Hello,

We sell garden machines to owners of small plots and want a robotic lawn mower of our own: battery driven, kept inside a boundary wire, finding its way back to a dock. We expect to sell 30,000 a year.

It has to look after lawns up to 500 m² with slopes up to 35 %. Owners want to set the cut anywhere from 20 to 60 mm by hand, without tools. It should mow for 1.8 hours on a charge at an average of 28 W, go home when it rains, and be locked with a code on the machine itself.

The dock exists. Its roof takes a machine of 620 x 400 x 250 mm at most. It charges a 20 V pack through two sprung fingers, which reach up to 50 mm into the nose and close inward on two faces 29 mm apart, 105 mm above the ground. The wire carries the dock's signal.

People will carry it up steps with one hand, so keep it under 8.5 kg; the carrying point must bear 140 N. It lives outdoors all season and gets hosed down: IPX5.

Safety follows IEC 60335-2-107. The machine must notice a bump from any side, being lifted and being tipped. After a lift, a tip or a push on the stop button, the blades must stand still within 2 seconds. The button must survive a 100 N push.

Our plant moulds plastics and assembles by hand. Our moulds can have side slides but no moving cores inside, and the line has screwdrivers and hand presses but no plastic welding. Other parts can be bought in. We need a factory cost of about 190 euros without the dock.

Please send us a proposal we can tool from.

Regards,
Product manager, garden machines

The designer's answer:

**What the lawn and the owner ask**

I design for 7.3 kg, or 72 N. On a 35 % slope 24 N of that pulls downhill; I add 10 N for drag in grass. The other cases are a knock at full speed, a 140 N pull on the grip, 100 N on the stop button, and a hose from any side.

**Design decisions**

1. **Three wheels, driven at the rear.** Two wheels drive and steer, and one caster carries the nose, 265 mm ahead of the axle. Three points always stand on uneven ground. Two casters would add a fork, a wheel and four bearings, and a bump could unload a drive wheel. With front drive, a climb would take load off the driven wheels. Here, with the mass about 100 mm up, 24 x 100 / 265 = 9 N moves onto them. The disc lies between axle and caster.

2. **A floating body over a sealed chassis.** A rigid shell with a bumper strip feels only the strip's side, and needs another sensor for lifting. Instead, the whole body stands on four EPDM posts. It sways about 10 mm lengthwise and 6 mm sideways, and rises 4 mm. Magnets at nose and tail sit over Hall sensors inside the lid, so two boards sense knocks and lifting with no hole in the housing. A third sensor watches the caster stem, which drops 10 mm when the nose leaves the ground. An accelerometer senses tipping.

3. **Small swinging blades.** A one-piece steel bar of 180 x 40 x 2 mm weighs 113 g and stores 14 J at 2,800 rpm. A hinged blade of 2.6 g, its centre moving at 21 m/s, brings 0.6 J to a stone and folds back. Three blades on a 150 mm disc cut 180 mm wide. Each pulls on its pivot with 0.0026 x 0.073 x 293² = 16 N. The motor drives the disc directly: 0.1 N m rated, 0.15 peak, so about 1.1 N at the blade tips continuously.

4. **A guard that travels with the blades.** It reaches 6 mm below them at every height. Its sides are closed; front and rear are combs with gaps of 7.2 to 8.3 mm, which admit grass but not a 12 mm test finger. It is also the skid that lifts the deck over bumps.

5. **The dial moves the deck, not the mower.** Raising the whole machine 40 mm over the dial's 300 degrees takes 72 x 0.04 / 5.24 = 0.55 N m before friction. The deck's 7 N takes 0.05 N m. A helical acetal cam carries a finger of the motor carrier, which slides on two 8 mm rods. Nine notches give 5 mm steps. The carrier is glass-filled PBT: nylon can grow about 0.3 % in damp air, or 0.37 mm over the 122 mm between the bushes, and they have 0.2 mm of play.

6. **Drives with torque in hand.** Climbing takes (24 + 10) x 0.098 / 2 = 1.7 N m a wheel. The bought 100:1 gearmotor gives 2.4 rated and 5 peak. At 42 rpm the 196 mm wheels run at 0.43 m/s.
   - Bearings: with all the weight and the slope's side force on one wheel, the outer 6001 carries 72 x 34 / 10 + 24 x 98 / 10 = 480 N, against a static rating of about 2.4 kN.
   - Bush: at 5 N m half of the shaft's flat presses with 5,000 / 2 / (3 x 19.5) = 43 MPa on average, too much for polypropylene over time. The wheel is therefore moulded round a sintered steel bush.

7. **A caster that can push against a kerb.** Both drives at peak push with 2 x 5 / 0.098 = 102 N. At axle height that bends the 8 mm stem with 6.1 N m, or 123 MPa. 304 stainless yields at about 200. Of the two 608 bearings, 24 mm apart, the lower carries 102 x 83.5 / 24 = 355 N, against a static rating of about 1.4 kN. A knock at full speed is to be tested.

8. **Keeping the hose out.** The lid squeezes a 3.5 mm sponge gasket to 2.3 mm under 14 screws. O-rings seal the dial's stem, the stop plunger and the drive units; lip seals close the wheel shafts. A bellows closes the gap round the moving deck, and a cap covers the caster's tower.

9. **Carrying and stopping.** The grip is on the body, so lifting by it is sensed. The sockets stop on the posts after 4 mm; when the posts have stretched another 0.5 mm, the grip bears under a ledge of the tub. At 140 N on the ledge's far edge, 140 x 31 mm / 180 mm³ = 24 MPa, about a third of the strength of glass-filled polypropylene. The stop button is a hinged flap. After 2.5 mm at the plunger its front foot stands on the lid, so a hard push there doesn't go through the switch. The switch opens the motor supply without the processor, and a resistor brakes the disc.

10. **Charging contacts on the chassis.** The body's sway doesn't move them. They measure 29 mm over their outer faces and span 96 to 116 mm above the ground.

11. **Where the cost aim decides.** The tub is the largest hidden moulding and sees little sun, so it is glass-filled polypropylene; ASA is kept for what shows. Drive unit, motor cover, wheel and face are the same left and right, so each moulding needs only one mould.

**Making, at 30,000 a year**

- Injection moulded ASA: skirt, top shell, surround, rear insert, lid, dial, stop button. They need draft and even walls; outside slides form the nose window, wheel openings and vents.
- Moulded polypropylene: tub, wheels, grip, hatch and bellows clamp with glass; guard and wheel faces without.
- Moulded PBT with glass: carrier and motor covers, whose seats must hold size in the wet. The carrier's guide bores are drilled true in a jig.
- Moulded nylon: fork, disc and charging port with glass; caster wheel without.
- Moulded acetal: cam, plunger, collar, ball sockets and their rings.
- Moulded polycarbonate: lens.
- Moulded rubber: posts and bellows, split lengthwise. TPE tyres are moulded onto the wheels.
- Die cut: gasket, hatch seal, battery pad, key foil, display window, badge, dial label.
- Stamped: blades, motor plate, post plates, contacts.
- Cold headed: caster stem and axle, rain probes, blade screws.
- Others: hub turned and broached, wheel bushes sintered, springs coiled, boards reflow soldered, and the headlight's then coated.
- Bought: three motors, the 20 V 3.5 Ah pack, bearings, seals, magnets, guide rods, display, switch, plugs, screws.

**Cables**

The harness runs behind fingers along the tub's wall. The cutter's lead has a loop for the 40 mm lift. One lead joins the main board to the panel board; the headlight's wires leave through a grommet, with slack for the body's sway.

**Assembly and service**

1. Press the caster bearings into the tub; fit the caster and its cap.
2. Build each drive in its cover and screw it to the tub's side.
3. Press in the guide rods; lower in carrier, motor and cam together. Add bellows, clamp, guard, plate and hub from below.
4. Fit boards, charging port and gasket.
5. Equip the lid, plug it in and screw it down.
6. Add dial, posts, wheels, disc and blades.
7. Build the body, snap it onto the posts, then screw on the grip.
8. Fit battery and hatch.

A blade comes off with one screw, the battery with four.

**Check against the brief**

- 500 m²: to be tested. 0.18 m x 0.43 m/s covers 279 m² an hour before overlap.
- 35 % slope: torque met, 1.7 of 2.4 N m; one wheel pushing alone in a turn needs 3.3, within the peak of 5. Grip on wet grass to be tested.
- Cut of 20 to 60 mm by hand: met; the dial lowers the blades from 60 mm by 8 x 5 = 40 mm.
- 1.8 hours at 28 W: met on cell energy. Five cells of 3.5 Ah hold 5 x 3.6 x 3.5 = 63 Wh, or 2.25 h, and still 1.8 h with a fifth lost to wear. Cells of 2.5 Ah would hold 45 Wh, or 1.6 h. The larger ones cost more and take longer to charge.
- Boundary wire and way to the dock: two coils at the nose; to be tested.
- Bumps, lifting and tipping: sensors provided; thresholds to be tested.
- Rain and code lock: probes, keys and display are provided; function to be tested.
- Dock: size met at 550 x 360 x about 225 mm, within 620 x 400 x 250; contact positions met, 29 mm apart, across the 105 mm height and 29 to 43 mm behind the nose, where the fingers reach 50.
- Mass: met, 7.3 kg against 8.5.
- 140 N carrying: ledge calculated; grip to be pull-tested.
- 100 N on the stop button: to be tested.
- Blades still in 2 s: estimated at 1.7 s from the opening of the motor supply, which leaves 0.3 s to sense a lift or tip; to be tested.
- IEC 60335-2-107 and IPX5: to be tested.
- Outdoors all season: not shown yet. ASA suits the sun; the polypropylene wheels and faces, and the polycarbonate and PET parts that show, need UV-stabilised grades and a weathering test.
- Plant limits: met with outside slides, screws, snaps, presses and adhesive, except that the carrier needs a drilling jig, and the caster stem and blade inserts must be heated for pressing. Can your line add a drill and a heater for these, or should the three jobs go to a supplier?
- 190 euros: not costed; parts, moulds and labour have to be priced before release. The polypropylene tub and the shared left and right parts serve it.

Trade-offs I accept: the body overhangs the blades by 90 mm a side, so a strip stays uncut along walls. The headlight board lies outside the sealed housing; as the hose can reach it, it is coated with clear resin and has a sealed plug, which adds some cost. Fourteen lid screws cost labour.

design.py (build123d, millimetres) builds the pieces and their assembly, and ends with product, the parts list, where each made piece names the folder of its shop programs. Its other words: bodies: what moves as one, the first standing still; joins: how the copies of a body hold; joints: a tree, each at 0 in the pose drawn; holds_by: the pair that keeps a setting, or hand, or load; lifted: off the floor for this move; stops: copies that meet at the end of a range; couples: gears, screws, belts and cables; followers: pushed along until they touch; rolls: how it runs on the floor; springs: their two ends; cables: drawn only; order: each copy with the way it comes from, and how far; show: about six seconds of the product at work; along: threaded on before the wire is fixed; bends: pressed aside as the other moves; in_place: wound, tied or threaded where it sits; yearly: how many are made in a year; spec: the ratings, loads, sizes and flows of such a product; drives: what moves each axis; tools: tool points with their payload; unit: two parts of one bought reducer or screw. Part 1 of 4:

FILE: design.py
"""Robotic lawn mower: a floating body on a sealed chassis, two driven wheels, a caster and a three-blade disc.

x runs from nose to tail, z is up, and the origin is on the ground under the drive axle.
"""

import math
from bisect import bisect
from functools import cache
from itertools import accumulate, pairwise

from build123d import *


# ---------------------------------------------------------------- body
BODY_WALL = 3
LAP_WALL = 2.8
SEAM_GAP = 0.4
SHOULDER = 13  # reach of the blend between flank and top
# Stations from nose to tail, one side: rim, outer crease, inner crease, shoulder, crown, edge of the console opening.
STATIONS = [
    ((-385, 0, 50), (-384, 0, 67), (-380, 0, 78), (-376, 0, 138), (-337, 0, 166), (-297, 0, 190)),
    ((-383, 38, 50), (-382, 38, 67), (-378, 38, 78), (-374, 38, 139), (-336, 39, 167), (-296, 40, 189)),
    ((-375, 79, 50), (-374, 79, 68), (-370, 78, 80), (-366, 76, 140), (-331, 78, 168), (-288, 76, 189)),
    ((-352, 120, 50), (-351, 120, 69), (-348, 118, 81), (-344, 114, 143), (-313, 100, 171), (-272, 82, 193)),
    ((-314, 155, 50), (-313, 154, 71), (-311, 151, 83), (-307, 145, 146), (-283, 118, 177), (-251, 83, 197.5)),
    ((-265, 174, 50), (-264, 173, 73), (-263, 169, 85), (-261, 162, 150), (-246, 127, 182), (-227, 85, 200)),
    ((-212, 179, 50), (-212, 178, 74), (-211, 174, 86), (-210, 165, 157), (-206, 131, 190), (-200, 88, 203)),
    ((-166, 180, 50), (-167, 178, 81), (-170, 173, 96), (-174, 162, 160), (-176, 130, 195), (-175, 90, 205)),
    ((-128, 180, 50), (-140, 176, 116), (-147, 167, 133), (-150, 154, 168), (-152, 127, 197), (-152, 90, 206)),
    ((-98, 180, 50), (-115, 173, 162), (-125, 154, 173), (-127, 138, 185), (-128, 111, 202), (-128, 82, 208)),
    ((-62, 180, 50), (-74, 170, 199), (-88, 141, 201), (-91, 125, 202), (-94, 100, 207), (-98, 73, 210)),
    ((-12, 179, 52), (-15, 168, 218), (-32, 135, 215), (-35, 117, 213), (-40, 95, 213), (-48, 70, 213)),
    ((44, 174, 57), (42, 165, 208), (25, 126, 218), (18, 109, 216), (9, 90, 216), (-2, 69, 216)),
    ((97, 162, 64), (92, 155, 180), (71, 107, 214), (58, 92, 216), (44, 76, 217), (27, 61, 217)),
    ((138, 136, 71), (132, 132, 158), (97, 78, 206), (80, 67, 213), (58, 55, 217), (37, 43, 219)),
    ((159, 82, 75), (151, 80, 150), (107, 41, 201), (86, 35, 212), (62, 29, 219), (39, 22, 221)),
    ((165, 0, 76), (156, 0, 148), (109, 0, 201), (88, 0, 212), (63, 0, 219), (40, 0, 221)),
]
TAIL = len(STATIONS) - 1
BODY_CENTRE = Vector(-110, 0, 0)
BONNET_DROP, BONNET_CREASE = 5, (1.87, 2.16)  # the sunken middle of the bonnet, and the stations between which it rises
# Lines on the skin, as (station, mm up the flank from the inner crease).
SEAM = [(0, 76), (0.6, 76), (1.1, 73), (1.4, 62), (1.8, 48), (2.3, 48), (3.5, 50), (4.3, 54), (4.7, 44), (5.1, 31), (6.6, 31), (7, 37), (7.6, 39),
        (8.5, 26), (9.2, 17), (10, 15), (11, 15), (12, 12), (12.7, 12), (13.5, 16), (14.2, 19), (14.7, 38), (16, 41)]
LAP_EDGE = [(0, 92), (2, 88), (3, 94), (4.3, 116), (5.2, 116), (6.5, 96), (7.5, 76), (9, 44), (10, 38), (13, 38), (14, 42), (15, 55), (16, 59)]
SHELL_SCREWS = [(-327, 99), (-196, 152), (-92, 113), (54, 88)]
CUP_DEPTH, CUP_FLOOR = 14, 2.5
SHELL_PLAY = 1  # round the top shell's bosses and screws, for the scatter of two large mouldings; the lap centres the shell
ARCH = [(-94, 36), (-105, 66), (-110, 101), (-100, 155), (-66, 197), (-15, 210), (40, 199), (84, 169), (120, 153), (175, 146)]  # x, z
ARCH_ARCS = 16
ARCH_DEPTH = [(-125, 150), (60, 150), (100, 118), (135, 100), (180, 88)]  # x, y
NOSE_WINDOW, NOSE_X, NOSE_BEVEL = [(24, 92), (38, 121), (33, 133)], -374, 35  # y, z
VENTS = [[(-283, 138), (-260, 124), (-237, 123), (-246, 142)], [(-241, 142), (-232, 123), (-211, 124), (-215, 144)],
         [(-210, 144), (-206, 124), (-188, 126), (-179, 133), (-172, 149)]]  # x, z
VENT_Y, VENT_BEVEL = 166, 10
INSERT_X, INSERT_HALF, INSERT_WALL = (66, 102), 56, 2
INSERT_SCREW = (86, 30)

# Console surround, one side: foot on the shell (x, y), outer and inner edge of its top, lower edge of the funnel.
SURROUND_WALL = 2.2
LAND = 0.8  # foot and funnel end in an upright land
SURROUND = [
    ((-303, 0), (-298, 0, 197), (-250, 0, 205), (-230, 0, 197)),
    ((-302, 36), (-297, 36, 197), (-249, 30, 205), (-229, 22, 197)),
    ((-299, 66), (-292, 63, 197), (-245, 52, 205), (-227, 40, 197)),
    ((-291, 84), (-281, 80, 198), (-235, 66, 205), (-220, 51, 197)),
    ((-261, 92), (-257, 90, 199), (-218, 76, 206), (-207, 56, 197)),
    ((-213, 99), (-212, 98, 202), (-193, 82, 208), (-188, 58, 197)),
    ((-177, 104), (-177, 103, 205), (-169, 85, 209), (-169, 59, 197)),
    ((-155, 103), (-155, 102, 207), (-152, 84, 210), (-152, 59, 198)),
    ((-131, 91), (-131, 90, 210), (-130, 77, 212), (-130, 58, 198)),
    ((-102, 79), (-102, 78, 212), (-101, 68, 213), (-101, 58, 199)),
    ((-46, 76), (-46, 75, 216), (-46, 66, 216), (-46, 58, 200)),
    ((2, 75), (2, 74, 219), (0, 64, 219), (-1, 57, 202)),
    ((28, 69), (27, 68, 220), (21, 58, 220), (17, 52, 203)),
    ((42, 51), (41, 51, 221), (30, 44, 222), (24, 39, 204)),
    ((45, 25), (44, 25, 224), (32, 23, 224), (25, 21, 205)),
    ((46, 0), (45, 0, 224), (32, 0, 224), (25, 0, 205)),
]
SURROUND_SCREWS = [(-254, 80), (-166, 94), (39, 14)]
RIB_PITCH, RIB_DEPTH, RIB_END = 5.5, 0.4, 4.75
BADGE_X, BADGE_SIZE, FOIL = -271, (18, 100), 0.5
LENS_Z, LENS_HALF, LENS_PLAY = (186, 193), (76, 73), 0.15
LIGHT_BOARD, LIGHT_AT, LIGHT_HOLE = (14, 110), (-284, 0, 186), 36
LIGHT_PLUG = (10, 10, 14)  # sealed, and hangs under the board
MAGNET_X, MAGNET_Z, MAGNET = (-257, 62), 191, (12, 4)  # one magnet in the surround and one in the tail
# The carrying grip is on the body, so that lifting by it raises the body off the chassis before it bears under the tub's ledge
GRIP = [(124, 13), (135, 24), (135, 68), (151, 68)]
GRIP_Z, GRIP_WALL, GRIP_SCREW = (111, 124, 134), 3, (143, 60)  # underside, top and pillars
GRIP_WEB = [(153.5, 134), (152, 148), (143, 158)]  # x, z

# Rubber posts on which the body floats
POSTS = [(-262, 131, 88), (105, 103, 104)]  # x, y, height of the foot
POST_HEIGHT, BALL_R, POST_HOLE, SOCKET_HEIGHT, FLOAT = 52, 7, 14, 14, 10
POST_R, POST_PLATE, SOCKET_BEAD, SOCKET_FOOT = 8.8, 1.5, 9.6, -6.6
SOCKET_FLAT = 0.45  # on the socket's bead, where the gate stays clear of the ring
POST_WAIST, POST_FLANGE, POST_RECESS = 11, (17, 1.5), 1.2  # the rubber runs through its plate, and the plate clamps its flange

# Thread-forming screws: diameter, length, pilot hole, clearance hole, boss
CASE, TRIM, SMALL = (3.9, 16, 3.1, 4.4, 8.4), (3.5, 13, 2.8, 4, 7), (2.9, 9.5, 2.3, 3.3, 6)
BOARD, BOARD_CORNER, BOARD_HOLE = 1.6, 2, 3.2

# Inside radii of the mouldings: between heavy walls, between light ones, at the roots of ribs, and where another piece sits in the corner
WALL_FILLET, FILLET, RIB_FILLET, SEAT_FILLET = 1.75, 1.2, 0.8, 0.4
SHUT_OFF = math.tan(math.radians(4))  # lean of a window's edge, where the mould shuts steel on steel

# ---------------------------------------------------------------- chassis
WALL = 3.5
TUB, TUB_R = [(-328, 50), (-290, 96), (-215, 106), (52, 106), (112, 58)], 25
KEEL_Z, FLOOR_Z, SPLIT_Z, LID_Z = 58, 96, 132, 134.3
FLANGE, STEP_X, GROOVE = 12, -44, 1.8
GASKET_WIDTH, GASKET_HEIGHT = 4, 3.5
LID_SCREWS = [(-335.5, 37), (-315, 77.5), (-195, 113.5), (-120, 113.5), (-52, 113.5), (42, 113.5), (119.5, 35)]
CRADLES, CLIPS, CLIP_Y = ((32, 43), (92, 46)), (-200, -150, -100, -56), 81
FENCE_X, FENCE_Y, FENCE_Z = (-200, -40), 101, 56  # walls beside the deck
LEDGE_X, LEDGE_HALF = 143, 44  # takes the weight from the grip
BUFFER = (-358.5, 48)  # tip of each horn on which a hard knock lands the body
BAY_X, BAY_HALF, BAY_TOP = (36, 96), 38, 100
HATCH_SCREWS = [(44, 48), (88, 48)]
BATTERY = (57, 73, 38)
BATTERY_LEAD, BATTERY_PLUG, PLUG_SUNK = (86, 0), (11.8, 7.2, 13), 5
HATCH_SEAL, HATCH_GROOVE = 2.5, 1.7
DECK_Z, ROOF_Z, PAD_Z = 150, 186, 189.5
TOWER = [(-267, 26), (-205, 79), (44, 79), (73, 28)]
DOME_X, DOME_HALF, DOME_Z = (-298, -250), 24, 160  # over the caster's Hall board
PAD_X, PAD_HALF = (-214, -48), 48
RIDGE_X, RIDGE_Z, DIAL_SEAM_X = (-135, -85, -46.5), 197, -106  # ridge round the keys: where it starts, is full high and ends
KEY_FOIL_X, KEY_FOIL_HALF, KEY_X, KEY_PITCH = (-103, -53), 41, -62, 17
KEY_FILM, KEY_RECESS = 0.125, 0.6  # the foil lies just clear of the keys' stems
KEY_HOLE, KEY_LAND = 14, 3  # the foil spans a hole over each key, and is stuck to a land behind it
DISPLAY_X, DISPLAY = -85, (19.6, 51, 8)  # for a 0.56 inch four-digit LED block
PROBE_AT, PROBE_D, PROBE_LENGTH, PROBE_GRIP = (24, 7), 3, 12, 7
LUG, LUG_REACH = 0.8, 12  # crimp ring terminal: its thickness, and from its eye to the end of its barrel
CHARGE_SCREW, CHARGE_Z, CHARGE_X, CHARGE_HALF, CHARGE_BOTTOM = (-349, 22), 119, (-360, -338), 14, 93
STRIP, CONTACT_WIDTH, CONTACT_DROP = 0.5, 14, 21
LID_GROMMET, GROMMET_PITCH, CHARGE_WIRE_Z, CHARGE_HOLE = (-240, 78), 2.4, 114.5, 8
VENT_AT = (91, 44)  # breather, and port of the sounder under it
MAIN_BOARD, MAIN_AT, MAIN_HOLES = (94, 112), (55, 0, 123), [(43, 31), (89, 31)]
PANEL_BOARD, PANEL_AT, PANEL_HOLES = (87, 78), (-51.5, 0, 174.1), [(-71, 34), (-20, 27)]
COIL_BOARD, COIL_AT, COIL_HOLES = (28, 150), (-248, 0, 108), [(-248, 42)]
HALL_BOARD, HALL_SENSOR, HALL_HOLE = (22, 32), -7.5, (-2, 12)  # from the middle of the board
STOP_SWITCH = (9.8, 9.2, 13)  # C&K PVA2
LAND_GRIP, LAND_RELIEF = 0.11, 0.03  # moulded bearing seats grip by six narrow lands: how far these stand in, and the bore between them out

# ---------------------------------------------------------------- wheels and their drives; heights are along the axle, from the middle
WHEEL_R, TYRE_R, RIM_R, TREAD = 98, 88, 84, 38
WHEEL_Y, LUGS, SPOKES, SPOKE_ANGLE = 157, 24, 5, 94
WEB, HUB_END, FACE_SEAT, FACE_R, FACE_WALL, FACE_PEG = (3.5, 7), -13, 15, 81.9, 2.2, 52
WEB_RINGS = (36, 62)
GATE_FLAT = 0.6  # on the rim of the five-spoke face
WHEEL_SEAT, WHEEL_BOSS, BUSH_D, BUSH_HEX, BUSH_COLLAR = 10, 26, 16, 19, 3  # steel bush in the wheel
MOTOR_Y, GEAR_Y, COVER_Y, COVER_WALL = 25, 75, 119, 3
MOTOR_D, GEAR_D, GEAR_PCD, SPIGOT_D, SHAFT_D, SHAFT_FLAT, GEAR_RATIO = 42, 45, 39, 50, 12, 4, 100
COVER_SCREW, WHEEL_BEARINGS, SEAL_Y = (25, 21), (119, 129), 137
COVER_GRIP = 0.08  # how far the lands of the cover's bearing seats stand in
SCREW_SEAL = (5.5, 0.8)  # seat of the O-ring round each gearbox screw

# ---------------------------------------------------------------- caster
CASTER_X, TRAIL, CASTER_R, CASTER_HALF = -287, 22, 40, 16.5
FORK_Z, FORK_IN, FORK_OUT = (82, 88), 19, 22.5
PIN_D, PIN_GRIP, PIN_TIP, PIN_HEAD = 8, 45, 3.5, (13, 2.4)
AXLE_SPACER = (8.1, 12, 2 * (FORK_IN - 8))  # tube between the inner rings of the wheel's 608 bearings
CASTER_DROP, CASTER_STEM_D, STEM_MAGNET = 10, 7.96, (5, 4)  # off the ground, the stem slides down through its 608 bearings
STEM_KNURL = (8.06, 12)  # blank diameter and length of the diamond knurl, DIN 82 RGE 0.5, that holds the stem in the fork
HALLS = [(MAGNET_X[0], 174.4, 0), (MAGNET_X[1], 174.4, 180), (CASTER_X, 148.4, 0)]  # x of each sensor, height and turn of its board

# ---------------------------------------------------------------- cutter and height adjustment; heights are at the 60 mm setting
DISC_X, CUT_Z, CUT_RANGE, CUT_FLOAT = -126, 60, 40, 4
CUT_R, PIVOT_R, DISC_R, BLADE, BLADE_BEVEL = 90, 65, 75, (35, 18, 0.6), 20
SHOULDER_D, SHOULDER_H, BLADE_HEAD, BLADE_THREAD, RELIEF = 5.5, 1.2, (9, 2.6), 7, (3, 1.4)
HUB_D, HUB_BOSS, HUB_PILOT, HUB_Z, HUB_PCD, CUTTER_SHAFT, CUTTER_FLAT = 38, 16, 12, (65, 69, 74, 80), 28, 8, 3
GUARD_R, CUP_Z, CUP_TOP, CUP_R, CUTTER_MOTOR, CUTTER_PCD = 96, 82, 177.5, 27.6, (48, 38), 36
GUARD_WALL, GUARD_DROP, COMB_PITCH, COMB_SLOTS, COMB_GAP = 2.8, 6, 7.5, 19, 7.2  # the guard reaches so far under the blades, as a comb in front and behind
MOTOR_PLATE, STUB_D = (58, 1.5), 9  # steel plate under the guard, and the cup's stubs on which it is screwed tight
WELL_R, WELL_Z = 48, 122
FOLDS, BELLOWS_NECK, BELLOWS_R, BELLOWS_WALL, BEAD, BEAD_SQUEEZE = 4, 30.4, 43, 0.9, 2.6, 0.6
CLAMP_HALF, CLAMP_PCD = 52, 116
GUIDE_Y, GUIDE_D, GUIDE_Z, BUSH_Z = 61, 8, (90, 190), 142
GUIDE_SLOT = 1.2  # so much longer than wide is one rod's socket in the lid
MOTOR_SEAL, MOTOR_GROOVE = (42, 1.5), 1.15  # O-ring round the cutter motor's screws and spigot
DIAL_X, DIAL_R, DIAL_Z, FLUTES, SCALE_R = -160, 34.5, (191.3, 211.5), 44, 43
CLICKS, CLICK, LABEL_R = 9, 37.5, 25.5
CAM_R, CAM_FLOOR, FINGER_Z, FINGER_R, STEM_D, STEM_Z = 19.2, 128, 174, 2.5, 10, (183.8, 196.2, 205)
STEM_GLAND = (13.3, 3.8)  # bore and depth for the stem's O-ring
STEM_LEAD_IN, GLAND_LEAD_IN = (0.55, 1.8), (0.4, 1.3)  # cones of 17 degrees, across and along
DETENT_R, DETENT_Z, DETENT_BALL, LIMIT_R, LIMIT_Z = 26.5, 202.3, 5, 21.5, 199
DETENT_NOTCH, DETENT_GUIDE = 0.4, 0.7  # depth of the dial's notches, and how far the lid's tower guides the ball above its centre
DIAL_TURN = CLICK * (CLICKS - 1)

# ---------------------------------------------------------------- stop button
STOP_X, STOP_TRAVEL, STOP_WALL, STOP_FOOT = -20, 2.5, 2.8, 189.8
STOP_EDGES = [((-45, 40, STOP_FOOT), (11, 40, STOP_FOOT)), ((-43, 38.5, 198), (10, 38, 204)), ((-39, 24.5, 215), (6, 30, 210.5))]  # front and rear corner: foot, knee, top
STOP_RIB_PITCH = 3
PIVOT_X, PIVOT_Z, PIVOT_PIN, STOP_TILT = 30, 193.8, (4, 12), 2.9  # the cap is a flap, hinged under the surround
ARM_Y, ARM, ARM_END, CHEEK = 28, 4, 40, 3
STOP_SEAT, STOP_SPRING_Z, STOP_PAD_Z, SLEEVE_Z, PLUNGER_D = 197.5, 207, 209.8, (194, 204), 11
NECK_D, GLAND_D, GLAND_Z, COLLAR_Z, COLLAR_FLANGE = 9, 12.3, (197.6, 200.1), 193.5, 1.7  # seal of the plunger
STOP_SPRING, DETENT_SPRING = (19, 1.1), (4.6, 0.6)  # outside and wire diameter

# ---------------------------------------------------------------- sockets on the boards: where each lead plugs in
PLUGS = {"left wheel": (8, -14), "right wheel": (8, 14), "cutter": (8, 41), "battery": (62, -56), "coils": (56, 56), "charge": (74, 56), "panel": (34, 0),
         "panel end": (-36, 0), "rain": (-8, 13), "rear hall": (-8, -15), "front hall": (-55, 39), "caster hall": (-36, 39), "light": (-22, 39),
         "coils end": (-234, 20), "hall end": (HALL_BOARD[0] / 2, 0), "light end": (-283, 49)}


# ================================================================ shapes that many pieces share
def sides(points):
    """Each place on the left, then on the right."""
    return [(x, way * y, *rest) for way in (-1, 1) for x, y, *rest in points]


def around(radius, count, start=0):
    return [(radius * math.cos(a), radius * math.sin(a)) for a in (math.radians(start + 360 * k / count) for k in range(count))]


def symmetric(points):
    """A closed outline from the corners of its half on +y."""
    return [*((x, -y) for x, y in points), *((x, y) for x, y in points[::-1] if y)]


def peg(x, y, root, tip, d, draft=0.6):
    """A drafted boss, pin or cored hole, d across at its tip."""
    length = abs(tip - root)
    return Solid.make_cone(d / 2 + length * math.tan(math.radians(draft)), d / 2, length, Plane((x, y, root), z_dir=(0, 0, tip - root)))


def rod(x, y, z0, z1, d):
    return Solid.make_cylinder(d / 2, abs(z1 - z0), Plane((x, y, min(z0, z1))))


def flutes(d, z0, z1, x=0, draft=0, grip=LAND_GRIP):
    """What is taken out of a seat, so that six lands are left to grip. With draft, its mouth is at z1."""
    lean = (z1 - z0) * math.tan(math.radians(draft))
    bore = lambda r: turned([(0, z0), (r - lean, z0), (r, z1), (0, z1)])
    land = ruled(*([(-d, -w, z), (d, -w, z), (d, w, z), (-d, w, z)] for w, z in ((0.4 + lean, z0 - 0.1), (0.4 - lean / 2, z1 + 0.1))))
    return (bore(d / 2 + LAND_RELIEF).cut(*(land.rotate(Axis.Z, angle) for angle in (30, 90, 150))) + bore(d / 2 - grip + lean / 2)).moved(Location((x, 0, 0)))


def set_in(points, inset):
    """Corners that run anticlockwise, with every side moved inward."""
    corners = [Vector(p) for p in points]
    normals = [Vector(0, 0, 1).cross(b - a).normalized() for a, b in pairwise([corners[-1], *corners, corners[0]])]
    return [p + (a + b) * (inset / (1 + a.dot(b))) for p, (a, b) in zip(corners, pairwise(normals))]


def polygon(points, radius=0, inset=0):
    """A face with rounded corners."""
    face = Face(Wire.make_polygon(set_in(points, inset)))
    return face.fillet_2d(radius - inset, face.vertices()) if radius else face


def oblong(x0, x1, half, radius=0, inset=0):
    return polygon([(x0, -half), (x1, -half), (x1, half), (x0, half)], radius, inset)


def drawn(face, z0, z1, draft=1.0):
    """A face at z0, drawn to z1 and narrowing by the draft."""
    face = face.moved(Location((0, 0, z0)))
    face = face if face.normal_at().Z * (z1 - z0) > 0 else -face
    return Solid.extrude_taper(face, (0, 0, z1 - z0), draft) if draft else Solid.extrude(face, (0, 0, z1 - z0))


def turned(profile, x=0, y=0):
    """A solid of revolution about an upright axis, through corners (r, z)."""
    return Solid.revolve(Face(Wire.make_polygon([(r, 0, z) for r, z in profile])), 360, Axis.Z).moved(Location((x, y, 0)))


def block(x0, x1, y0, y1, z0, z1):
    return Solid.make_box(x1 - x0, y1 - y0, z1 - z0, Plane((x0, y0, z0)))


def ruled(*outlines):
    """A solid through outlines of corners."""
    return Solid.make_loft([Wire.make_polygon(points) for points in outlines], ruled=True)


def flared(plane, corners, radius, angle, reach):
    """An opening that has its corners on the plane; within reach of it, it widens outward by the angle."""
    grow = reach * math.tan(math.radians(angle))
    return Solid.make_loft([plane.offset(z) * polygon(set_in(corners, inset), radius).outer_wire() for z, inset in ((-reach, grow), (reach, -grow), (80, -grow))], ruled=True)


def other_side(shape):
    return shape.mirror(Plane.XZ)


def sharp_edges(shape, low=-math.inf, high=math.inf, way=-1):
    """The inside (-1) or outside (1) corners of a solid that have their middle between two heights."""
    met = {}
    for face in shape.faces():
        for edge in face.edges():
            if low < (edge @ 0.5).Z < high:
                met.setdefault(edge, []).append((face.normal_at(edge @ 0.5), edge % 0.5))
    return ShapeList(edge for edge, pair in met.items() if len(pair) == 2 and way * pair[0][0].cross(pair[1][0]).dot(pair[0][1]) > 0.5)


def corners_at(shape, z, way=-1):
    """Those that lie on one level."""
    return sharp_edges(shape, z - 0.01, z + 0.01, way)


# ================================================================ the skin of the body
def flipped(p):
    return Vector(p.X, -p.Y, p.Z)


def loop(points):
    """A closed smooth curve through points on one side and their mirror images, as a function of the point's number."""
    half = [Vector(p) for p in points]
    p = half + [flipped(q) for q in half[-2:0:-1]]
    slopes = [Vector()] * len(p)
    for _ in range(14):
        for k in range(len(p)):
            slopes[k] = ((p[(k + 1) % len(p)] - p[k - 1]) * 3 - slopes[k - 1] - slopes[(k + 1) % len(p)]) / 4

    def at(u):
        k, t = math.floor(u), u % 1
        a, b = k % len(p), (k + 1) % len(p)
        return p[a] * ((1 + 2 * t) * (1 - t) ** 2) + slopes[a] * (t * (1 - t) ** 2) + p[b] * (t * t * (3 - 2 * t)) + slopes[b] * (t * t * (t - 1))

    return cache(at)


def along(table, u):
    """The value at u of a smooth curve through (u, value) that never overshoots."""
    rates = [0, *((b[1] - a[1]) / (b[0] - a[0]) for a, b in pairwise(table)), 0]
    slopes = [2 * a * b / (a + b) if a * b > 0 else 0 for a, b in pairwise(rates)]
    k = min(bisect([row[0] for row in table], u), len(table) - 1) - 1
    (u0, a), (u1, b) = table[k : k + 2]
    t = (u - u0) / (u1 - u0)
    return a + (b - a) * t * t * (3 - 2 * t) + (u1 - u0) * t * (1 - t) * (slopes[k] * (1 - t) - slopes[k + 1] * t)


def steps(*spans):
    """Numbers from 0 on, through spans of (end, step)."""
    out = [0]
    for end, step in spans:
        start, count = out[-1], round((end - out[-1]) / step)
        out += [start + (end - start) * (k + 1) / count for k in range(count)]
    return tuple(out)


BODY_STEPS = steps((0.8, 0.27), (1.8, 0.14), (2.3, 0.07), (2.6, 0.15), (4, 0.32), (5.4, 0.18), (10, 0.29), (13.8, 0.38), (15, 0.17), (TAIL, 0.33))
SURROUND_STEPS = steps((2, 0.5), (3.5, 0.17), (len(SURROUND) - 1, 0.5))


@cache
def body_lines():
    return [loop(points) for points in zip(*STATIONS)]


@cache
def flank(u):
    """The skin at a station, from the inner crease over the shoulder to the console opening: a function of the distance, and its length."""
    _, outer, crease, corner, crown, edge = (line(u) for line in body_lines())
    a, b = (corner + (p - corner).normalized() * SHOULDER for p in (crease, crown))
    arcs = [(crease, (crease + a) / 2, a), (a, corner, b), (b, crown, edge)]

    def point(v):
        k = min(int(v), 2)
        (p, q, r), t = arcs[k], v - k
        return p * (1 - t) ** 2 + q * (2 * t * (1 - t)) + r * t**2

    run = [0, *accumulate((q - p).length for p, q in pairwise(point(k / 12) for k in range(37)))]

    def at(s):
        if s < 0:
            return crease - (outer - crease).normalized() * s
        k = min(bisect(run, s), 36) - 1
        return point((k + (s - run[k]) / (run[k + 1] - run[k])) / 12)

    return at, run[-1], run[22]


def skin_normal(u, s):
    at = flank(u)[0]
    return (at(s + 0.2) - at(s)).cross(flank(u + 0.02)[0](s) - flank(u - 0.02)[0](s)).normalized()


def skin(u, s, depth=0):
    """A point of the skin, or at a depth under it. Edges lean, for draft."""
    at, length, top = flank(u)
    s += 0.3 * depth
    rise = min(max((BONNET_CREASE[1] - abs(u)) / (BONNET_CREASE[1] - BONNET_CREASE[0]), 0), 1)
    fade = max(s - top, 0) / (length - top)
    drop = Vector(0, 0, BONNET_DROP * rise * rise * (3 - 2 * rise) * fade * fade * (2 - fade) / (0.1 + 0.9 * fade))
    return at(s) - drop - (skin_normal(u, s) * depth if depth else Vector())


def find(surface, x, y, starts):
    """The two parameters at which a surface lies over (x, y)."""
    miss = lambda a, b: math.hypot(*tuple(surface(a, b) - Vector(x, y))[:2])
    a, b = min(starts, key=lambda start: miss(*start))
    for _ in range(6):
        p = surface(a, b)
        da, db = (surface(a + 0.01, b) - p) * 100, (surface(a, b + 0.01) - p) * 100
        det = da.X * db.Y - da.Y * db.X
        a, b = a + ((x - p.X) * db.Y - (y - p.Y) * db.X) / det, b + ((y - p.Y) * da.X - (x - p.X) * da.Y) / det
    return a, b


@cache
def on_skin(x, y):
    """The plane that touches the top of the body over (x, y)."""
    u, s = find(skin, x, abs(y), [(k / 2, flank(k / 2)[1] * f) for k in range(2 * TAIL + 1) for f in (-0.4, 0.1, 0.4, 0.6, 0.8, 1) if f > 0.3 or k > 19])
    normal = skin_normal(u, s)
    return Plane((x, y, skin(u, s).Z), z_dir=normal if y > 0 else flipped(normal))


def skin_z(x, y):
    return on_skin(x, y).origin.Z


def ring(line, stations):
    """A closed curve round the body through line(station), joined at the tail."""
    half = [line(u) for u in stations]
    points = half[:0:-1] + [flipped(p) for p in half[:-1]]
    return Wire([Edge.make_spline(points, periodic=True, parameters=[*(-u for u in stations[:0:-1]), *stations])])


def skin_lines(start, end, depth, count=8):
    """Lines between two borders on the skin, closer together toward both."""
    shares = [0.3 * k / count + 0.35 * (1 - math.cos(math.pi * k / count)) for k in range(count + 1)]
    return [lambda u, f=f: skin(u, start(u) + (end(u) - start(u)) * f, depth) for f in shares]


def faces_through(*runs, stations=BODY_STEPS):
    """Smooth faces through each run of lines, and a straight one from each run to the next."""
    straight = [[a[-1], lambda u, p=a[-1], q=b[0]: (p(u) + q(u)) / 2, b[0]] for a, b in pairwise(runs)]
    return [Shell.make_loft([ring(line, stations) for line in run]).face() for run in [*runs, *straight] if len(run) > 1]


def blend(before, corner, after, reach):
    """Lines that round the corner between two straight faces; on a narrow face they reach less far."""
    def line(u, t):
        p = corner(u)
        a, b = (p + way * (reach / math.hypot(way.length, 2 * reach)) for way in (before(u) - p, after(u) - p))
        return a * (1 - t) ** 2 + p * (2 * t * (1 - t)) + b * t**2

    return [lambda u, t=k / 3: line(u, t) for k in range(4)]


def closed(faces):
    return Solid(Shell(faces)).fix()


def seam(u):
    return along(SEAM, u)


@cache
def skirt_skin():
    """Outer faces, inner faces, and the rings on which they meet at the rim and at the lap's edge."""
    rim, outer, crease = body_lines()[:3]

    def inside(line, before, after):
        def point(u):
            tangent = line(u + 0.02) - line(u - 0.02)
            a, b = ((q - p).cross(tangent).normalized() for p, q in ((before(u), line(u)), (line(u), after(u))))
            return line(u) - (a + b) * (BODY_WALL / (1 + a.dot(b)))
        return point

    lap = lambda u: along(LAP_EDGE, u)
    step = lambda u: seam(u) - SEAM_GAP
    root = lambda u: step(u) - BODY_WALL
    deep = BODY_WALL + 0.1
    wall = skin_lines(lambda u: 0, step, 0, 16)
    lining = skin_lines(lambda u: 0, lambda u: root(u) - BODY_WALL, BODY_WALL)
    on_lap = skin_lines(lambda u: step(u) + 2, lap, deep)
    under_lap = skin_lines(root, lap, deep + LAP_WALL)
    foot = inside(rim, lambda u: rim(u) * 2 - outer(u), outer)
    seat = blend(wall[-1], lambda u: skin(u, step(u), deep), on_lap[0], 1.5 * SEAT_FILLET)
    behind_crease = blend(foot, inside(outer, rim, crease), lining[0], WALL_FILLET)
    behind_seam = blend(lining[-1], lambda u: skin(u, root(u), BODY_WALL), under_lap[0], WALL_FILLET)
    out = faces_through([rim], [outer], wall, seat, on_lap, under_lap[-1:])
    return out, faces_through([rim], [foot], behind_crease, lining, behind_seam, under_lap), rim, under_lap[-1]


@cache
def shell_skin():
    end = lambda u: flank(u)[1]
    top, lining = skin_lines(seam, end, 0, 16), skin_lines(seam, end, BODY_WALL, 16)
    return faces_through(top, lining[-1:]), faces_through(top[:1], lining), top[0], lining[-1]


@cache
def surround_lines():
    plan, *lines = [loop(points) for points in zip(*SURROUND)]
    foot = cache(lambda u: plan(u) + Vector(0, 0, skin_z(plan(u).X, plan(u).Y) + SEAM_GAP))
    return foot, *lines


@cache
def surround_skin():
    foot, outer, inner, lip = surround_lines()
    inward = lambda line, u: (line(u + 0.05) - line(u - 0.05)).cross(Vector(0, 0, 1)).normalized()
    w = SURROUND_WALL

    def sole(u):
        p = foot(u) + inward(outer, u) * (w + 0.2)
        return Vector(p.X, p.Y, skin_z(p.X, p.Y) + SEAM_GAP)

    def roof(u):
        p = outer(u) + inward(outer, u) * (w + 0.2)
        return Vector(p.X, p.Y, max(outer(u).Z - w * 0.85, sole(u).Z + 0.5))

    def normal(a, b, u):
        return (b(u) - a(u)).cross(b(u + 0.05) - b(u - 0.05)).normalized()

    def knee(u):
        a, b = normal(outer, inner, u), normal(inner, lip, u)
        return inner(u) - (a + b) * (w / (1 + a.dot(b)))

    def brim(u):
        return foot(u) + inward(outer, u) * (LAND * SHUT_OFF) + Vector(0, 0, LAND)

    def toe(u):
        return lip(u) - inward(lip, u) * (LAND * SHUT_OFF) - Vector(0, 0, LAND)

    def heel(u):
        out = normal(inner, lip, u)
        return toe(u) - inward(lip, u) * ((w + out.dot(toe(u) - lip(u))) / out.dot(inward(lip, u)))

    faces = lambda *runs: faces_through(*runs, stations=SURROUND_STEPS)
    return faces([foot], [brim], [outer], [inner], [lip]), faces([foot], [sole], blend(sole, roof, knee, FILLET), blend(roof, knee, heel, FILLET), [heel], [toe], [lip]), foot, lip


def surround_top(u, t):
    _, outer, inner, _ = surround_lines()
    return outer(u) + (inner(u) - outer(u)) * t


@cache
def on_surround(x, y):
    u, t = find(surround_top, x, abs(y), [(k / 2, 0.5) for k in range(2 * len(SURROUND) - 1)])
    p = surround_top(u, t)
    normal = (surround_top(u, t + 0.01) - p).cross(surround_top(u + 0.01, t) - p).normalized()
    return Plane((x, y, p.Z), x_dir=Vector(0, 1, 0).cross(normal if y > 0 else flipped(normal)), z_dir=normal if y > 0 else flipped(normal))


def hanging(top, depth, z, d):
    """A boss from z up to a depth under the touching plane."""
    return peg(top.origin.X, top.origin.Y, top.origin.Z + 12, z, d).cut(Solid.make_cylinder(3 * d + 20, 40, top.offset(-depth))).solid()


def screw_seat(x, y):
    """Height at which a boss of the body stands in its cup."""
    return round(skin_z(x, y)) - CUP_DEPTH


def cups(places, depth, screw, play=0.3):
    """Cups that hang from a skin and take the bosses of the piece above: what is added, and what is cored out from above."""
    bore, hole = screw[4] + play, max(screw[3], screw[0] + play)
    walls = [hanging(on_skin(x, y), depth, screw_seat(x, y) - CUP_FLOOR, bore + 3.9) for x, y in places]
    bores = [peg(x, y, skin_z(x, y) + 8, screw_seat(x, y), bore).fuse(rod(x, y, screw_seat(x, y) - 4, screw_seat(x, y) + 1, hole)) for x, y in places]
    return walls, bores


def pilot(x, y, mouth, end, screw):
    """A cored hole for a thread-forming screw, with its lead-in."""
    way = math.copysign(1, end - mouth)
    r = screw[2] / 2
    return turned([(0, mouth - way), (r + 0.5, mouth - way), (r + 0.5, mouth), (r + 0.06, mouth + way * 0.6), (r + 0.06 - abs(end - mouth) / 100, end), (0, end)], x, y)


def magnet_boss(top, depth, core):
    """A boss with the seat of a magnet: what is added, and what is cored out from below."""
    x, z, r, thick = top.origin.X, MAGNET_Z, MAGNET[0] / 2, MAGNET[1]
    seat = [(0, z - 1), (r + 0.4, z - 1), (r + 0.4, z), (r + 0.08, z + 0.5), (r + 0.05, z + thick), (r - 0.8, z + thick), (r - 0.9 - core / 100, z + core), (0, z + core)]
    return hanging(top, depth, z, 2 * r + 3.5), turned(seat, x)


@cache
def skirt_features():
    """Bosses under the skin, holes cored from below, holes cored from above, and the openings that slides form."""
    lap = BODY_WALL + LAP_WALL / 2
    walls, bores = (a + b for a, b in zip(cups(sides(SHELL_SCREWS), lap, TRIM, SHELL_PLAY), cups(sides([INSERT_SCREW]), BODY_WALL / 2, TRIM)))
    posts = [(x, y, z + POST_HEIGHT + SOCKET_HEIGHT, lap if x < 0 else BODY_WALL / 2) for x, y, z in sides(POSTS)]
    walls += [hanging(on_skin(x, y), depth, z, TRIM[4] + 1) for x, y, z, depth in posts]
    blind = [pilot(x, y, z, skin_z(x, y) - depth - 2.5, TRIM) for x, y, z, depth in posts]
    for x, y in sides([GRIP_SCREW]):
        web = ruled(*([(a, y + side * (1 + (z - GRIP_Z[2]) / 80), z) for a, z in ((x, GRIP_Z[2]), *GRIP_WEB)] for side in (-1, 1)))
        walls.append(hanging(on_skin(x, y), BODY_WALL / 2, GRIP_Z[2], CASE[4]).fuse(web))
        blind.append(pilot(x, y, GRIP_Z[2], skin_z(x, y) - 4.5, CASE))
    boss, seat = magnet_boss(on_skin(MAGNET_X[1], 0), lap, 20)
    edge = Edge.make_spline([(x, 0, z) for x, z in ARCH])
    corners = [edge @ 1, (ARCH[-1][0], 0, ARCH[0][1]), edge @ 0]
    arcs = [Edge.make_three_point_arc(*(edge @ ((k + t) / ARCH_ARCS) for t in (0, 0.5, 1))) for k in range(ARCH_ARCS)]
    outline = Wire([*arcs, *(Edge.make_line(a, b) for a, b in pairwise(corners))])
    opening = Solid.extrude(Face(outline).moved(Location((0, 60, 0))), (0, 200, 0))
    arch = (opening & drawn(polygon([*ARCH_DEPTH, (ARCH_DEPTH[-1][0], 270), (ARCH_DEPTH[0][0], 270)]), 0, 240, 0)).solid()
    nose = flared(Plane((NOSE_X, 0, 0), x_dir=(0, -1, 0), z_dir=(-1, 0, 0)), [*NOSE_WINDOW, *((-y, z) for y, z in NOSE_WINDOW[::-1])], 5, NOSE_BEVEL, 8)
    return [*walls, boss], [*blind, seat], bores, [nose, other_side(arch), arch]


@cache
def shell_features():
    walls, bores = cups(sides(SURROUND_SCREWS), BODY_WALL / 2, SMALL)
    walls += [hanging(on_skin(x, y), BODY_WALL / 2, screw_seat(x, y), TRIM[4]) for x, y in sides(SHELL_SCREWS)]
    blind = [pilot(x, y, screw_seat(x, y), screw_seat(x, y) + 11.2, TRIM) for x, y in sides(SHELL_SCREWS)]
    vents = [flared(Plane.XZ.offset(VENT_Y), corners, 1.5, VENT_BEVEL, 12) for corners in VENTS]
    bar = block(VENTS[0][0][0] - 10, VENTS[2][-1][0] + 10, -260, -185, 118, 156).fuse(*vents)
    return walls, blind, bores, [bar, other_side(bar)]


def lens_outline(play):
    (z0, z1), (wide, narrow) = LENS_Z, LENS_HALF
    return polygon([(-wide, z0), (wide, z0), (narrow, z1), (-narrow, z1)], inset=play)


def rib_grooves():
    """Fine diagonal grooves across the front of the surround."""
    marks = [RIB_END * k / 20 for k in range(-20, 21)]
    border = [surround_top(u, 0.17) for u in marks] + [surround_top(u, 0.81) for u in marks[::-1]]
    across, grooves = Vector(1, -1, 0).normalized(), []
    for k in range(-48, -14):
        off = lambda p: p.dot(across) - k * RIB_PITCH
        hits = sorted((a + (b - a) * (off(a) / (off(a) - off(b))) for a, b in pairwise(border + border[:1]) if off(a) * off(b) < 0), key=lambda p: p.X)
        for a, b in zip(hits[::2], hits[1::2]):
            if (b - a).length > 4:
                count = math.ceil((b - a).length / 14)
                path = [on_surround(*tuple(a + (b - a) * (n / count))[:2]).origin for n in range(count + 1)]
                grooves.append(ruled(*([p + across * side + Vector(0, 0, up) for side, up in ((-0.3, -RIB_DEPTH), (0.3, -RIB_DEPTH), (0.9, 0.8), (-0.9, 0.8))] for p in path)))
    return grooves


def rib_border():
    """The groove that frames the field of ribs."""
    def groove(path):
        ways = [Vector(a.Y - b.Y, b.X - a.X).normalized() for a, b in zip(path[:1] + path, path[1:] + path[-1:])]
        section = ((-0.4, -RIB_DEPTH), (0.4, -RIB_DEPTH), (0.8, 0.8), (-0.8, 0.8))
        return Solid.make_loft([Wire.make_polygon([p + way * side + Vector(0, 0, up) for side, up in section]) for p, way in zip(path, ways)])

    end, (front, back) = RIB_END + 0.12, (0.11, 0.88)
    return ([groove([surround_top(end * k / 20, t) for k in range(-20, 21)]) for t in (front, back)]
            + [groove([surround_top(way * end, t) for t in (front + 0.06, 0.5, back - 0.06)]) for way in (-1, 1)])


def badge_plane():
    return on_surround(BADGE_X, 0).offset(-0.8)


@cache
def surround_features():
    middle = SURROUND_WALL / 2
    x, _, z = LIGHT_AT
    screws = [(x, y, screw_seat(x, y)) for x, y in sides(SURROUND_SCREWS)] + [(x, y, z + BOARD) for x, y in sides([(x, LIGHT_HOLE)])]
    walls = [hanging(on_surround(x, y), middle, z, SMALL[4]) for x, y, z in screws]
    blind = [pilot(x, y, z, on_surround(x, y).origin.Z - SURROUND_WALL - 0.3, SMALL) for x, y, z in screws]
    boss, seat = magnet_boss(on_surround(MAGNET_X[0], 0), middle + 0.5, 9)
    pocket = badge_plane() * Solid.extrude_taper(oblong(-BADGE_SIZE[0] / 2, BADGE_SIZE[0] / 2, BADGE_SIZE[1] / 2, 1, -0.3), (0, 0, 3), -15)
    window = Solid.extrude(Plane.YZ.offset(LIGHT_AT[0] - 3.6) * lens_outline(0), (-80, 0, 0))
    return [*walls, boss], [*blind, seat], [pocket, *rib_grooves(), *rib_border()], [window]


def skinned(faces, features):
    """A piece of the body from its faces and features."""
    bosses, blind, cored, openings = features
    with BuildPart() as piece:
        add(closed(faces[0] + faces[1]))
        add(bosses)
        add(blind + cored, mode=Mode.SUBTRACT)
        add(openings, mode=Mode.SUBTRACT)
    return piece.part


# ================================================================ body
def make_skirt():
    """Bumper, wheel arches and tail in one; its lap runs on under the top shell and backs the vents."""
    with BuildPart() as skirt:
        add(skinned(skirt_skin(), skirt_features()))
        split(bisect_by=Plane.XZ)
        mirror(about=Plane.XZ)
    return skirt.part


def make_top_shell():
    return skinned(shell_skin(), shell_features())


def make_surround():
    return skinned(surround_skin(), surround_features())


def insert_solid(depth, inset):
    """The rear insert's outline between the skin and a height over it."""
    (x0, x1), half = INSERT_X, INSERT_HALF
    xs, ys = [x0 - 3 + k * (x1 - x0 + 6) / 5 for k in range(6)], [(half + 3) * (k / 4 - 1) for k in range(9)]
    rows = [[Vector(x, y, skin_z(x, y or 0.1) + 0.3) for x in xs] for y in ys]
    return Solid.extrude(Face.make_surface_from_array_of_points(rows), (0, 0, depth)) & drawn(insert_outline(inset), 180, 240, 0)


def insert_outline(inset):
    (x0, x1), half = INSERT_X, INSERT_HALF
    return polygon(symmetric([(x0, half - 10), (x0 + 17, half), (x1 - 6, half - 8), (x1, 22)]), 6, inset)


def make_rear_insert():
    with BuildPart() as insert:
        add(insert_solid(INSERT_WALL, 0))
        for x, y in sides([INSERT_SCREW]):
            add(hanging(on_skin(x, y), -1.2, screw_seat(x, y), TRIM[4]))
            add(pilot(x, y, screw_seat(x, y), screw_seat(x, y) + 13.8, TRIM), mode=Mode.SUBTRACT)
    return insert.part


def make_lens():
    """Clear bar that fills the headlight window; its back is upright."""
    foot, outer = surround_lines()[:2]
    (z0, z1), play = LENS_Z, LENS_PLAY

    def section(z, back):
        level = lambda u, at: foot(u) + (outer(u) - foot(u)) * ((at - foot(u).Z) / (outer(u).Z - foot(u).Z))
        marks = [k / 3 for k in range(-9, 10)]
        front = Edge.make_spline([level(u, z) for u in marks], parameters=marks)
        rear = Edge.make_spline([level(u, z1) + Vector(back, 0, z - z1) for u in marks], parameters=marks)
        return Wire([front, Edge.make_line(front @ 1, rear @ 1), rear, Edge.make_line(rear @ 0, front @ 0)])

    with BuildPart() as lens:
        add(Solid.make_loft([section(z0 - 0.5, 2.2), section(z1 + 0.5, 2)], ruled=True))
        add(Solid.extrude(Plane.YZ.offset(-270) * lens_outline(play), (-50, 0, 0)), mode=Mode.INTERSECT)
    return lens.part


def make_badge():
    with BuildPart() as badge:
        with BuildSketch():
            RectangleRounded(*BADGE_SIZE, 1)
        extrude(amount=FOIL)
    return badge.part


def grip_body(inset):
    """The outside of the grip, or its room at that depth."""
    return eased(drawn(polygon(symmetric(GRIP), 6, inset), GRIP_Z[1], GRIP_Z[0] + inset, 1.5), -1, 4.5 - inset)

def make_grip():
    """A ribbed channel, open at the top, with a hollow pillar at each end."""
    (low, high, top), (x, y) = GRIP_Z, GRIP_SCREW
    with BuildPart() as grip:
        add(grip_body(0))
        add(grip_body(GRIP_WALL), mode=Mode.SUBTRACT)
        add([rib((GRIP[k][0] + 2.2, way * at), (GRIP[-1][0] - 2.2, way * at), low + 2, high, 2) for k, at in ((0, 7), (1, 36)) for way in (-1, 1)])
        add([peg(x, way * y, low + 2, top, 12) for way in (-1, 1)])
        add([peg(x, way * y, low - 1, top - GRIP_WALL, 7.8) + rod(x, way * y, low, top + 1, CASE[3]) for way in (-1, 1)], mode=Mode.SUBTRACT)
    return grip.part


def make_socket():
    """Stands on the ball of a post, which slides in its bore when the body is lifted; the origin is the ball's centre."""
    top, r, bead, foot = SOCKET_HEIGHT, BALL_R, SOCKET_BEAD, SOCKET_FOOT
    seat = r * math.sqrt(2)
    with BuildPart() as socket:
        add(turned([(r + 0.35, foot), (bead, foot), (bead - 0.03, foot + 1.8), (bead - 0.5, foot + 1.8), (bead - 0.7, 3.5), (6.1, seat - 2), (6, top), (TRIM[3] / 2, top), (TRIM[3] / 2, top - 2.5),
                    (3.7, top - 2.5), (3.8, seat - 3.8), (r + 0.15, seat - r - 0.15)]))
        add(block(bead - SOCKET_FLAT, bead + 1, -bead, bead, foot - 1, 0), mode=Mode.SUBTRACT)
    return socket.part


def make_socket_ring():
    """Snaps over the socket's bead. Its mouth is 2 smaller than the ball: a lifted body rises 4, and then the chassis hangs from it."""
    r, bead, foot = BALL_R, SOCKET_BEAD, SOCKET_FOOT
    with BuildPart() as ring:
        add(turned([(r, foot - 2.6), (bead + 1.3, foot - 2.6), (bead + 1.5, foot + 4.2), (bead + 0.2, foot + 4.2), (bead - 0.4, foot + 2.4), (bead - 0.4, foot + 1.9), (bead + 0.1, foot + 1.85),
                    (bead + 0.05, foot), (r - 0.1, foot), (r - 1, foot - 1), (r - 1, foot - 1.2)]))
    return ring.part


def make_post():
    """Hollow ribbed column of 70 Shore A with a ball head, moulded through its plate; it bends when the body is knocked."""
    top, ribs, (flange, thick) = POST_HEIGHT - POST_PLATE, 5, POST_FLANGE
    with BuildPart() as post:
        with BuildSketch(Plane.XZ):
            with BuildLine():
                folds = [point for k in range(ribs) for point in ((POST_R, 3.5 + 5.5 * k), (POST_R + 1.6, 5.5 + 5.5 * k), (POST_R + 1.6, 6.5 + 5.5 * k))]
                neck = (4.5, top - math.sqrt(BALL_R**2 - 4.5**2))
                foot = [(3.5, -POST_PLATE - thick), (flange / 2, -POST_PLATE - thick), (flange / 2, -POST_PLATE), (POST_WAIST / 2, -POST_PLATE), (POST_WAIST / 2, 0), (POST_R, 0)]
                Polyline((0, top + BALL_R), (0, top + 2), (1.2, top + 2), (1.5, top - 14), (3.2, top - 22), *foot, *folds, (7.8, top - 17), (4.5, top - 11.5), neck)
                RadiusArc(neck, (0, top + BALL_R), -BALL_R)
            make_face()
        revolve(axis=Axis.Z)
    return post.part


def make_post_plate():
    """z = 0 is the face on which the rubber stands."""
    with BuildPart() as plate:
        with BuildSketch():
            SlotCenterToCenter(2 * POST_HOLE - 9, 19)
            Circle(POST_WAIST / 2, mode=Mode.SUBTRACT)
            with Locations((-POST_HOLE, 0), (POST_HOLE, 0)):
                Circle(TRIM[3] / 2, mode=Mode.SUBTRACT)
        extrude(amount=-POST_PLATE)
    return plate.part


# ================================================================ chassis
def eased(solid, way, radius):
    """The solid with the edges of its top (1) or bottom (-1) face rounded."""
    return solid.fillet(radius, solid.faces().sort_by(Axis.Z)[0 if way < 0 else -1].edges())


def tub_body(inset):
    """The outside of the tub, or its room at that depth."""
    with BuildPart() as body:
        add(eased(drawn(polygon(symmetric(TUB), TUB_R, inset), SPLIT_Z, KEEL_Z + inset, 1.5), -1, 6 - inset))
        add(drawn(oblong(-400, STEP_X + inset, 150), KEEL_Z - 1, FLOOR_Z + inset, 1.5), mode=Mode.SUBTRACT)
        add(peg(DISC_X, 0, KEEL_Z - 1, FLOOR_Z + inset, 2 * (GUARD_R + 2 + inset), 1.5), mode=Mode.SUBTRACT)
        add(eased(peg(DISC_X, 0, FLOOR_Z - 1, WELL_Z + inset, 2 * (WELL_R + inset), 1.5), 1, 1 + inset), mode=Mode.SUBTRACT)
        add(drawn(oblong(*BAY_X, BAY_HALF, 4, -inset), KEEL_Z - 1, BAY_TOP + inset), mode=Mode.SUBTRACT)
    return body.part


def tub_blended(inset):
    """The outside (0) or the room (WALL), with the corners between its walls rounded."""
    with BuildPart() as body:
        add(tub_body(inset))
        if inset:
            fillet(sharp_edges(body.part, high=SPLIT_Z - 1, way=1), WALL_FILLET)
        else:
            fillet(sharp_edges(body.part), WALL_FILLET)
            fillet(corners_at(body.part, FLOOR_Z, 1).filter_by(GeomType.CIRCLE), WALL)
    return body.part


def post_wells(inset):
    return [peg(x, y, SPLIT_Z, z - WALL + inset, 2 * (23 - inset), 1.5) for x, y, z in sides(POSTS)]


def outward(x, y):
    """The angle in which a post's well faces away from the tub."""
    return math.copysign(98 if x < 0 else 51, y)


def well_mouths():
    """Slanting cuts that open the wells outward."""
    def wedge(z):
        levels = ((z + 5, 9, 0), (SPLIT_Z + 1, -8, (SPLIT_Z - z - 4) * SHUT_OFF))
        return ruled(*([(x, -27 - lean, at), (30 + lean, -27 - lean, at), (30 + lean, 27 + lean, at), (x, 27 + lean, at)] for at, x, lean in levels))

    return [wedge(z).moved(Location((x, y, 0), outward(x, y))) for x, y, z in sides(POSTS)]


def post_places():
    return [Location((x, y, z), outward(x, y) + 90) for x, y, z in sides(POSTS)]


def post_screws():
    return [tuple((place * Location((way * POST_HOLE, 0, 0))).position) for place in post_places() for way in (-1, 1)]


def axle(way, y=0, turn=0):
    """A place on the drive axle, with z pointing outward on the left (-1) or right (1)."""
    return Location((0, way * y, WHEEL_R), (-90 * way, 0, 0)) * Location((0, 0, 0), turn)


def cover_screws():
    return [(a * COVER_SCREW[0], b * COVER_SCREW[1]) for a in (-1, 1) for b in (-1, 1)]


def gearbox_screws():
    return around(GEAR_PCD / 2, 4, 45)


def motor_port():
    """The opening for a gearmotor, with its lead-in and the seat of the O-ring."""
    r = SPIGOT_D / 2
    return turned([(0, 96), (r + 0.05, 96), (r + 0.25, COVER_Y - 2.8), (r + 1.6, COVER_Y - 2.8), (r + 1.6, COVER_Y - 0.4), (r + 2, COVER_Y), (r + 2, COVER_Y + 1), (0, COVER_Y + 1)])


def rib(a, b, z0, z1, thick=1.8):
    """A drafted rib from a to b, with its root at z0."""
    a, b = Vector(a), Vector(b)
    side = Vector(0, 0, 1).cross(b - a).normalized() * (thick / 2)
    return drawn(polygon([a - side, b - side, b + side, a + side]), z0, z1, 0.7)


def footed(solids, z, radius=RIB_FILLET):
    """Ribs and bosses that stand on a floor at z, with a radius round their roots."""
    floor = block(-500, 500, -500, 500, z - 2 * WALL, z)
    whole = floor.fuse(*solids)
    return whole.fillet(radius, corners_at(whole, z)).cut(floor).solids()


def motor_pad():
    """A ring with four screw bosses, blended into the tub's right wall."""
    wall = Location((0, TUB[2][1], SPLIT_Z), (-91.5, 0, 0))
    with BuildSketch(mode=Mode.PRIVATE) as outline:
        Circle(SPIGOT_D / 2 + 3.8)
        with Locations(*cover_screws()):
            Circle(CASE[4] / 2 - 0.2)
        fillet([corner for corner in outline.vertices() if 5 < abs(corner.Y) and Vector(corner).length < SPIGOT_D / 2 + 4], WALL_FILLET)
    pad = axle(1) * drawn(outline.sketch.face(), COVER_Y, 100, -0.6)
    return wall * footed([wall.inverse() * pad], 0, FILLET)[0]


def bearing_top():
    return FORK_Z[0] + PIN_GRIP


def clamp_screws():
    return [(DISC_X + x, y) for x, y in around(CLAMP_PCD / 2, 4, 45)]


def charge_holes():
    """Places on the inside of the tub's front wall, with z pointing forward."""
    x = TUB[0][0] + WALL + (SPLIT_Z - CHARGE_WIRE_Z) * math.tan(math.radians(1.5))
    return [Location((x, y, CHARGE_WIRE_Z), (0, -90, 0)) for _, y in sides([CHARGE_SCREW])]
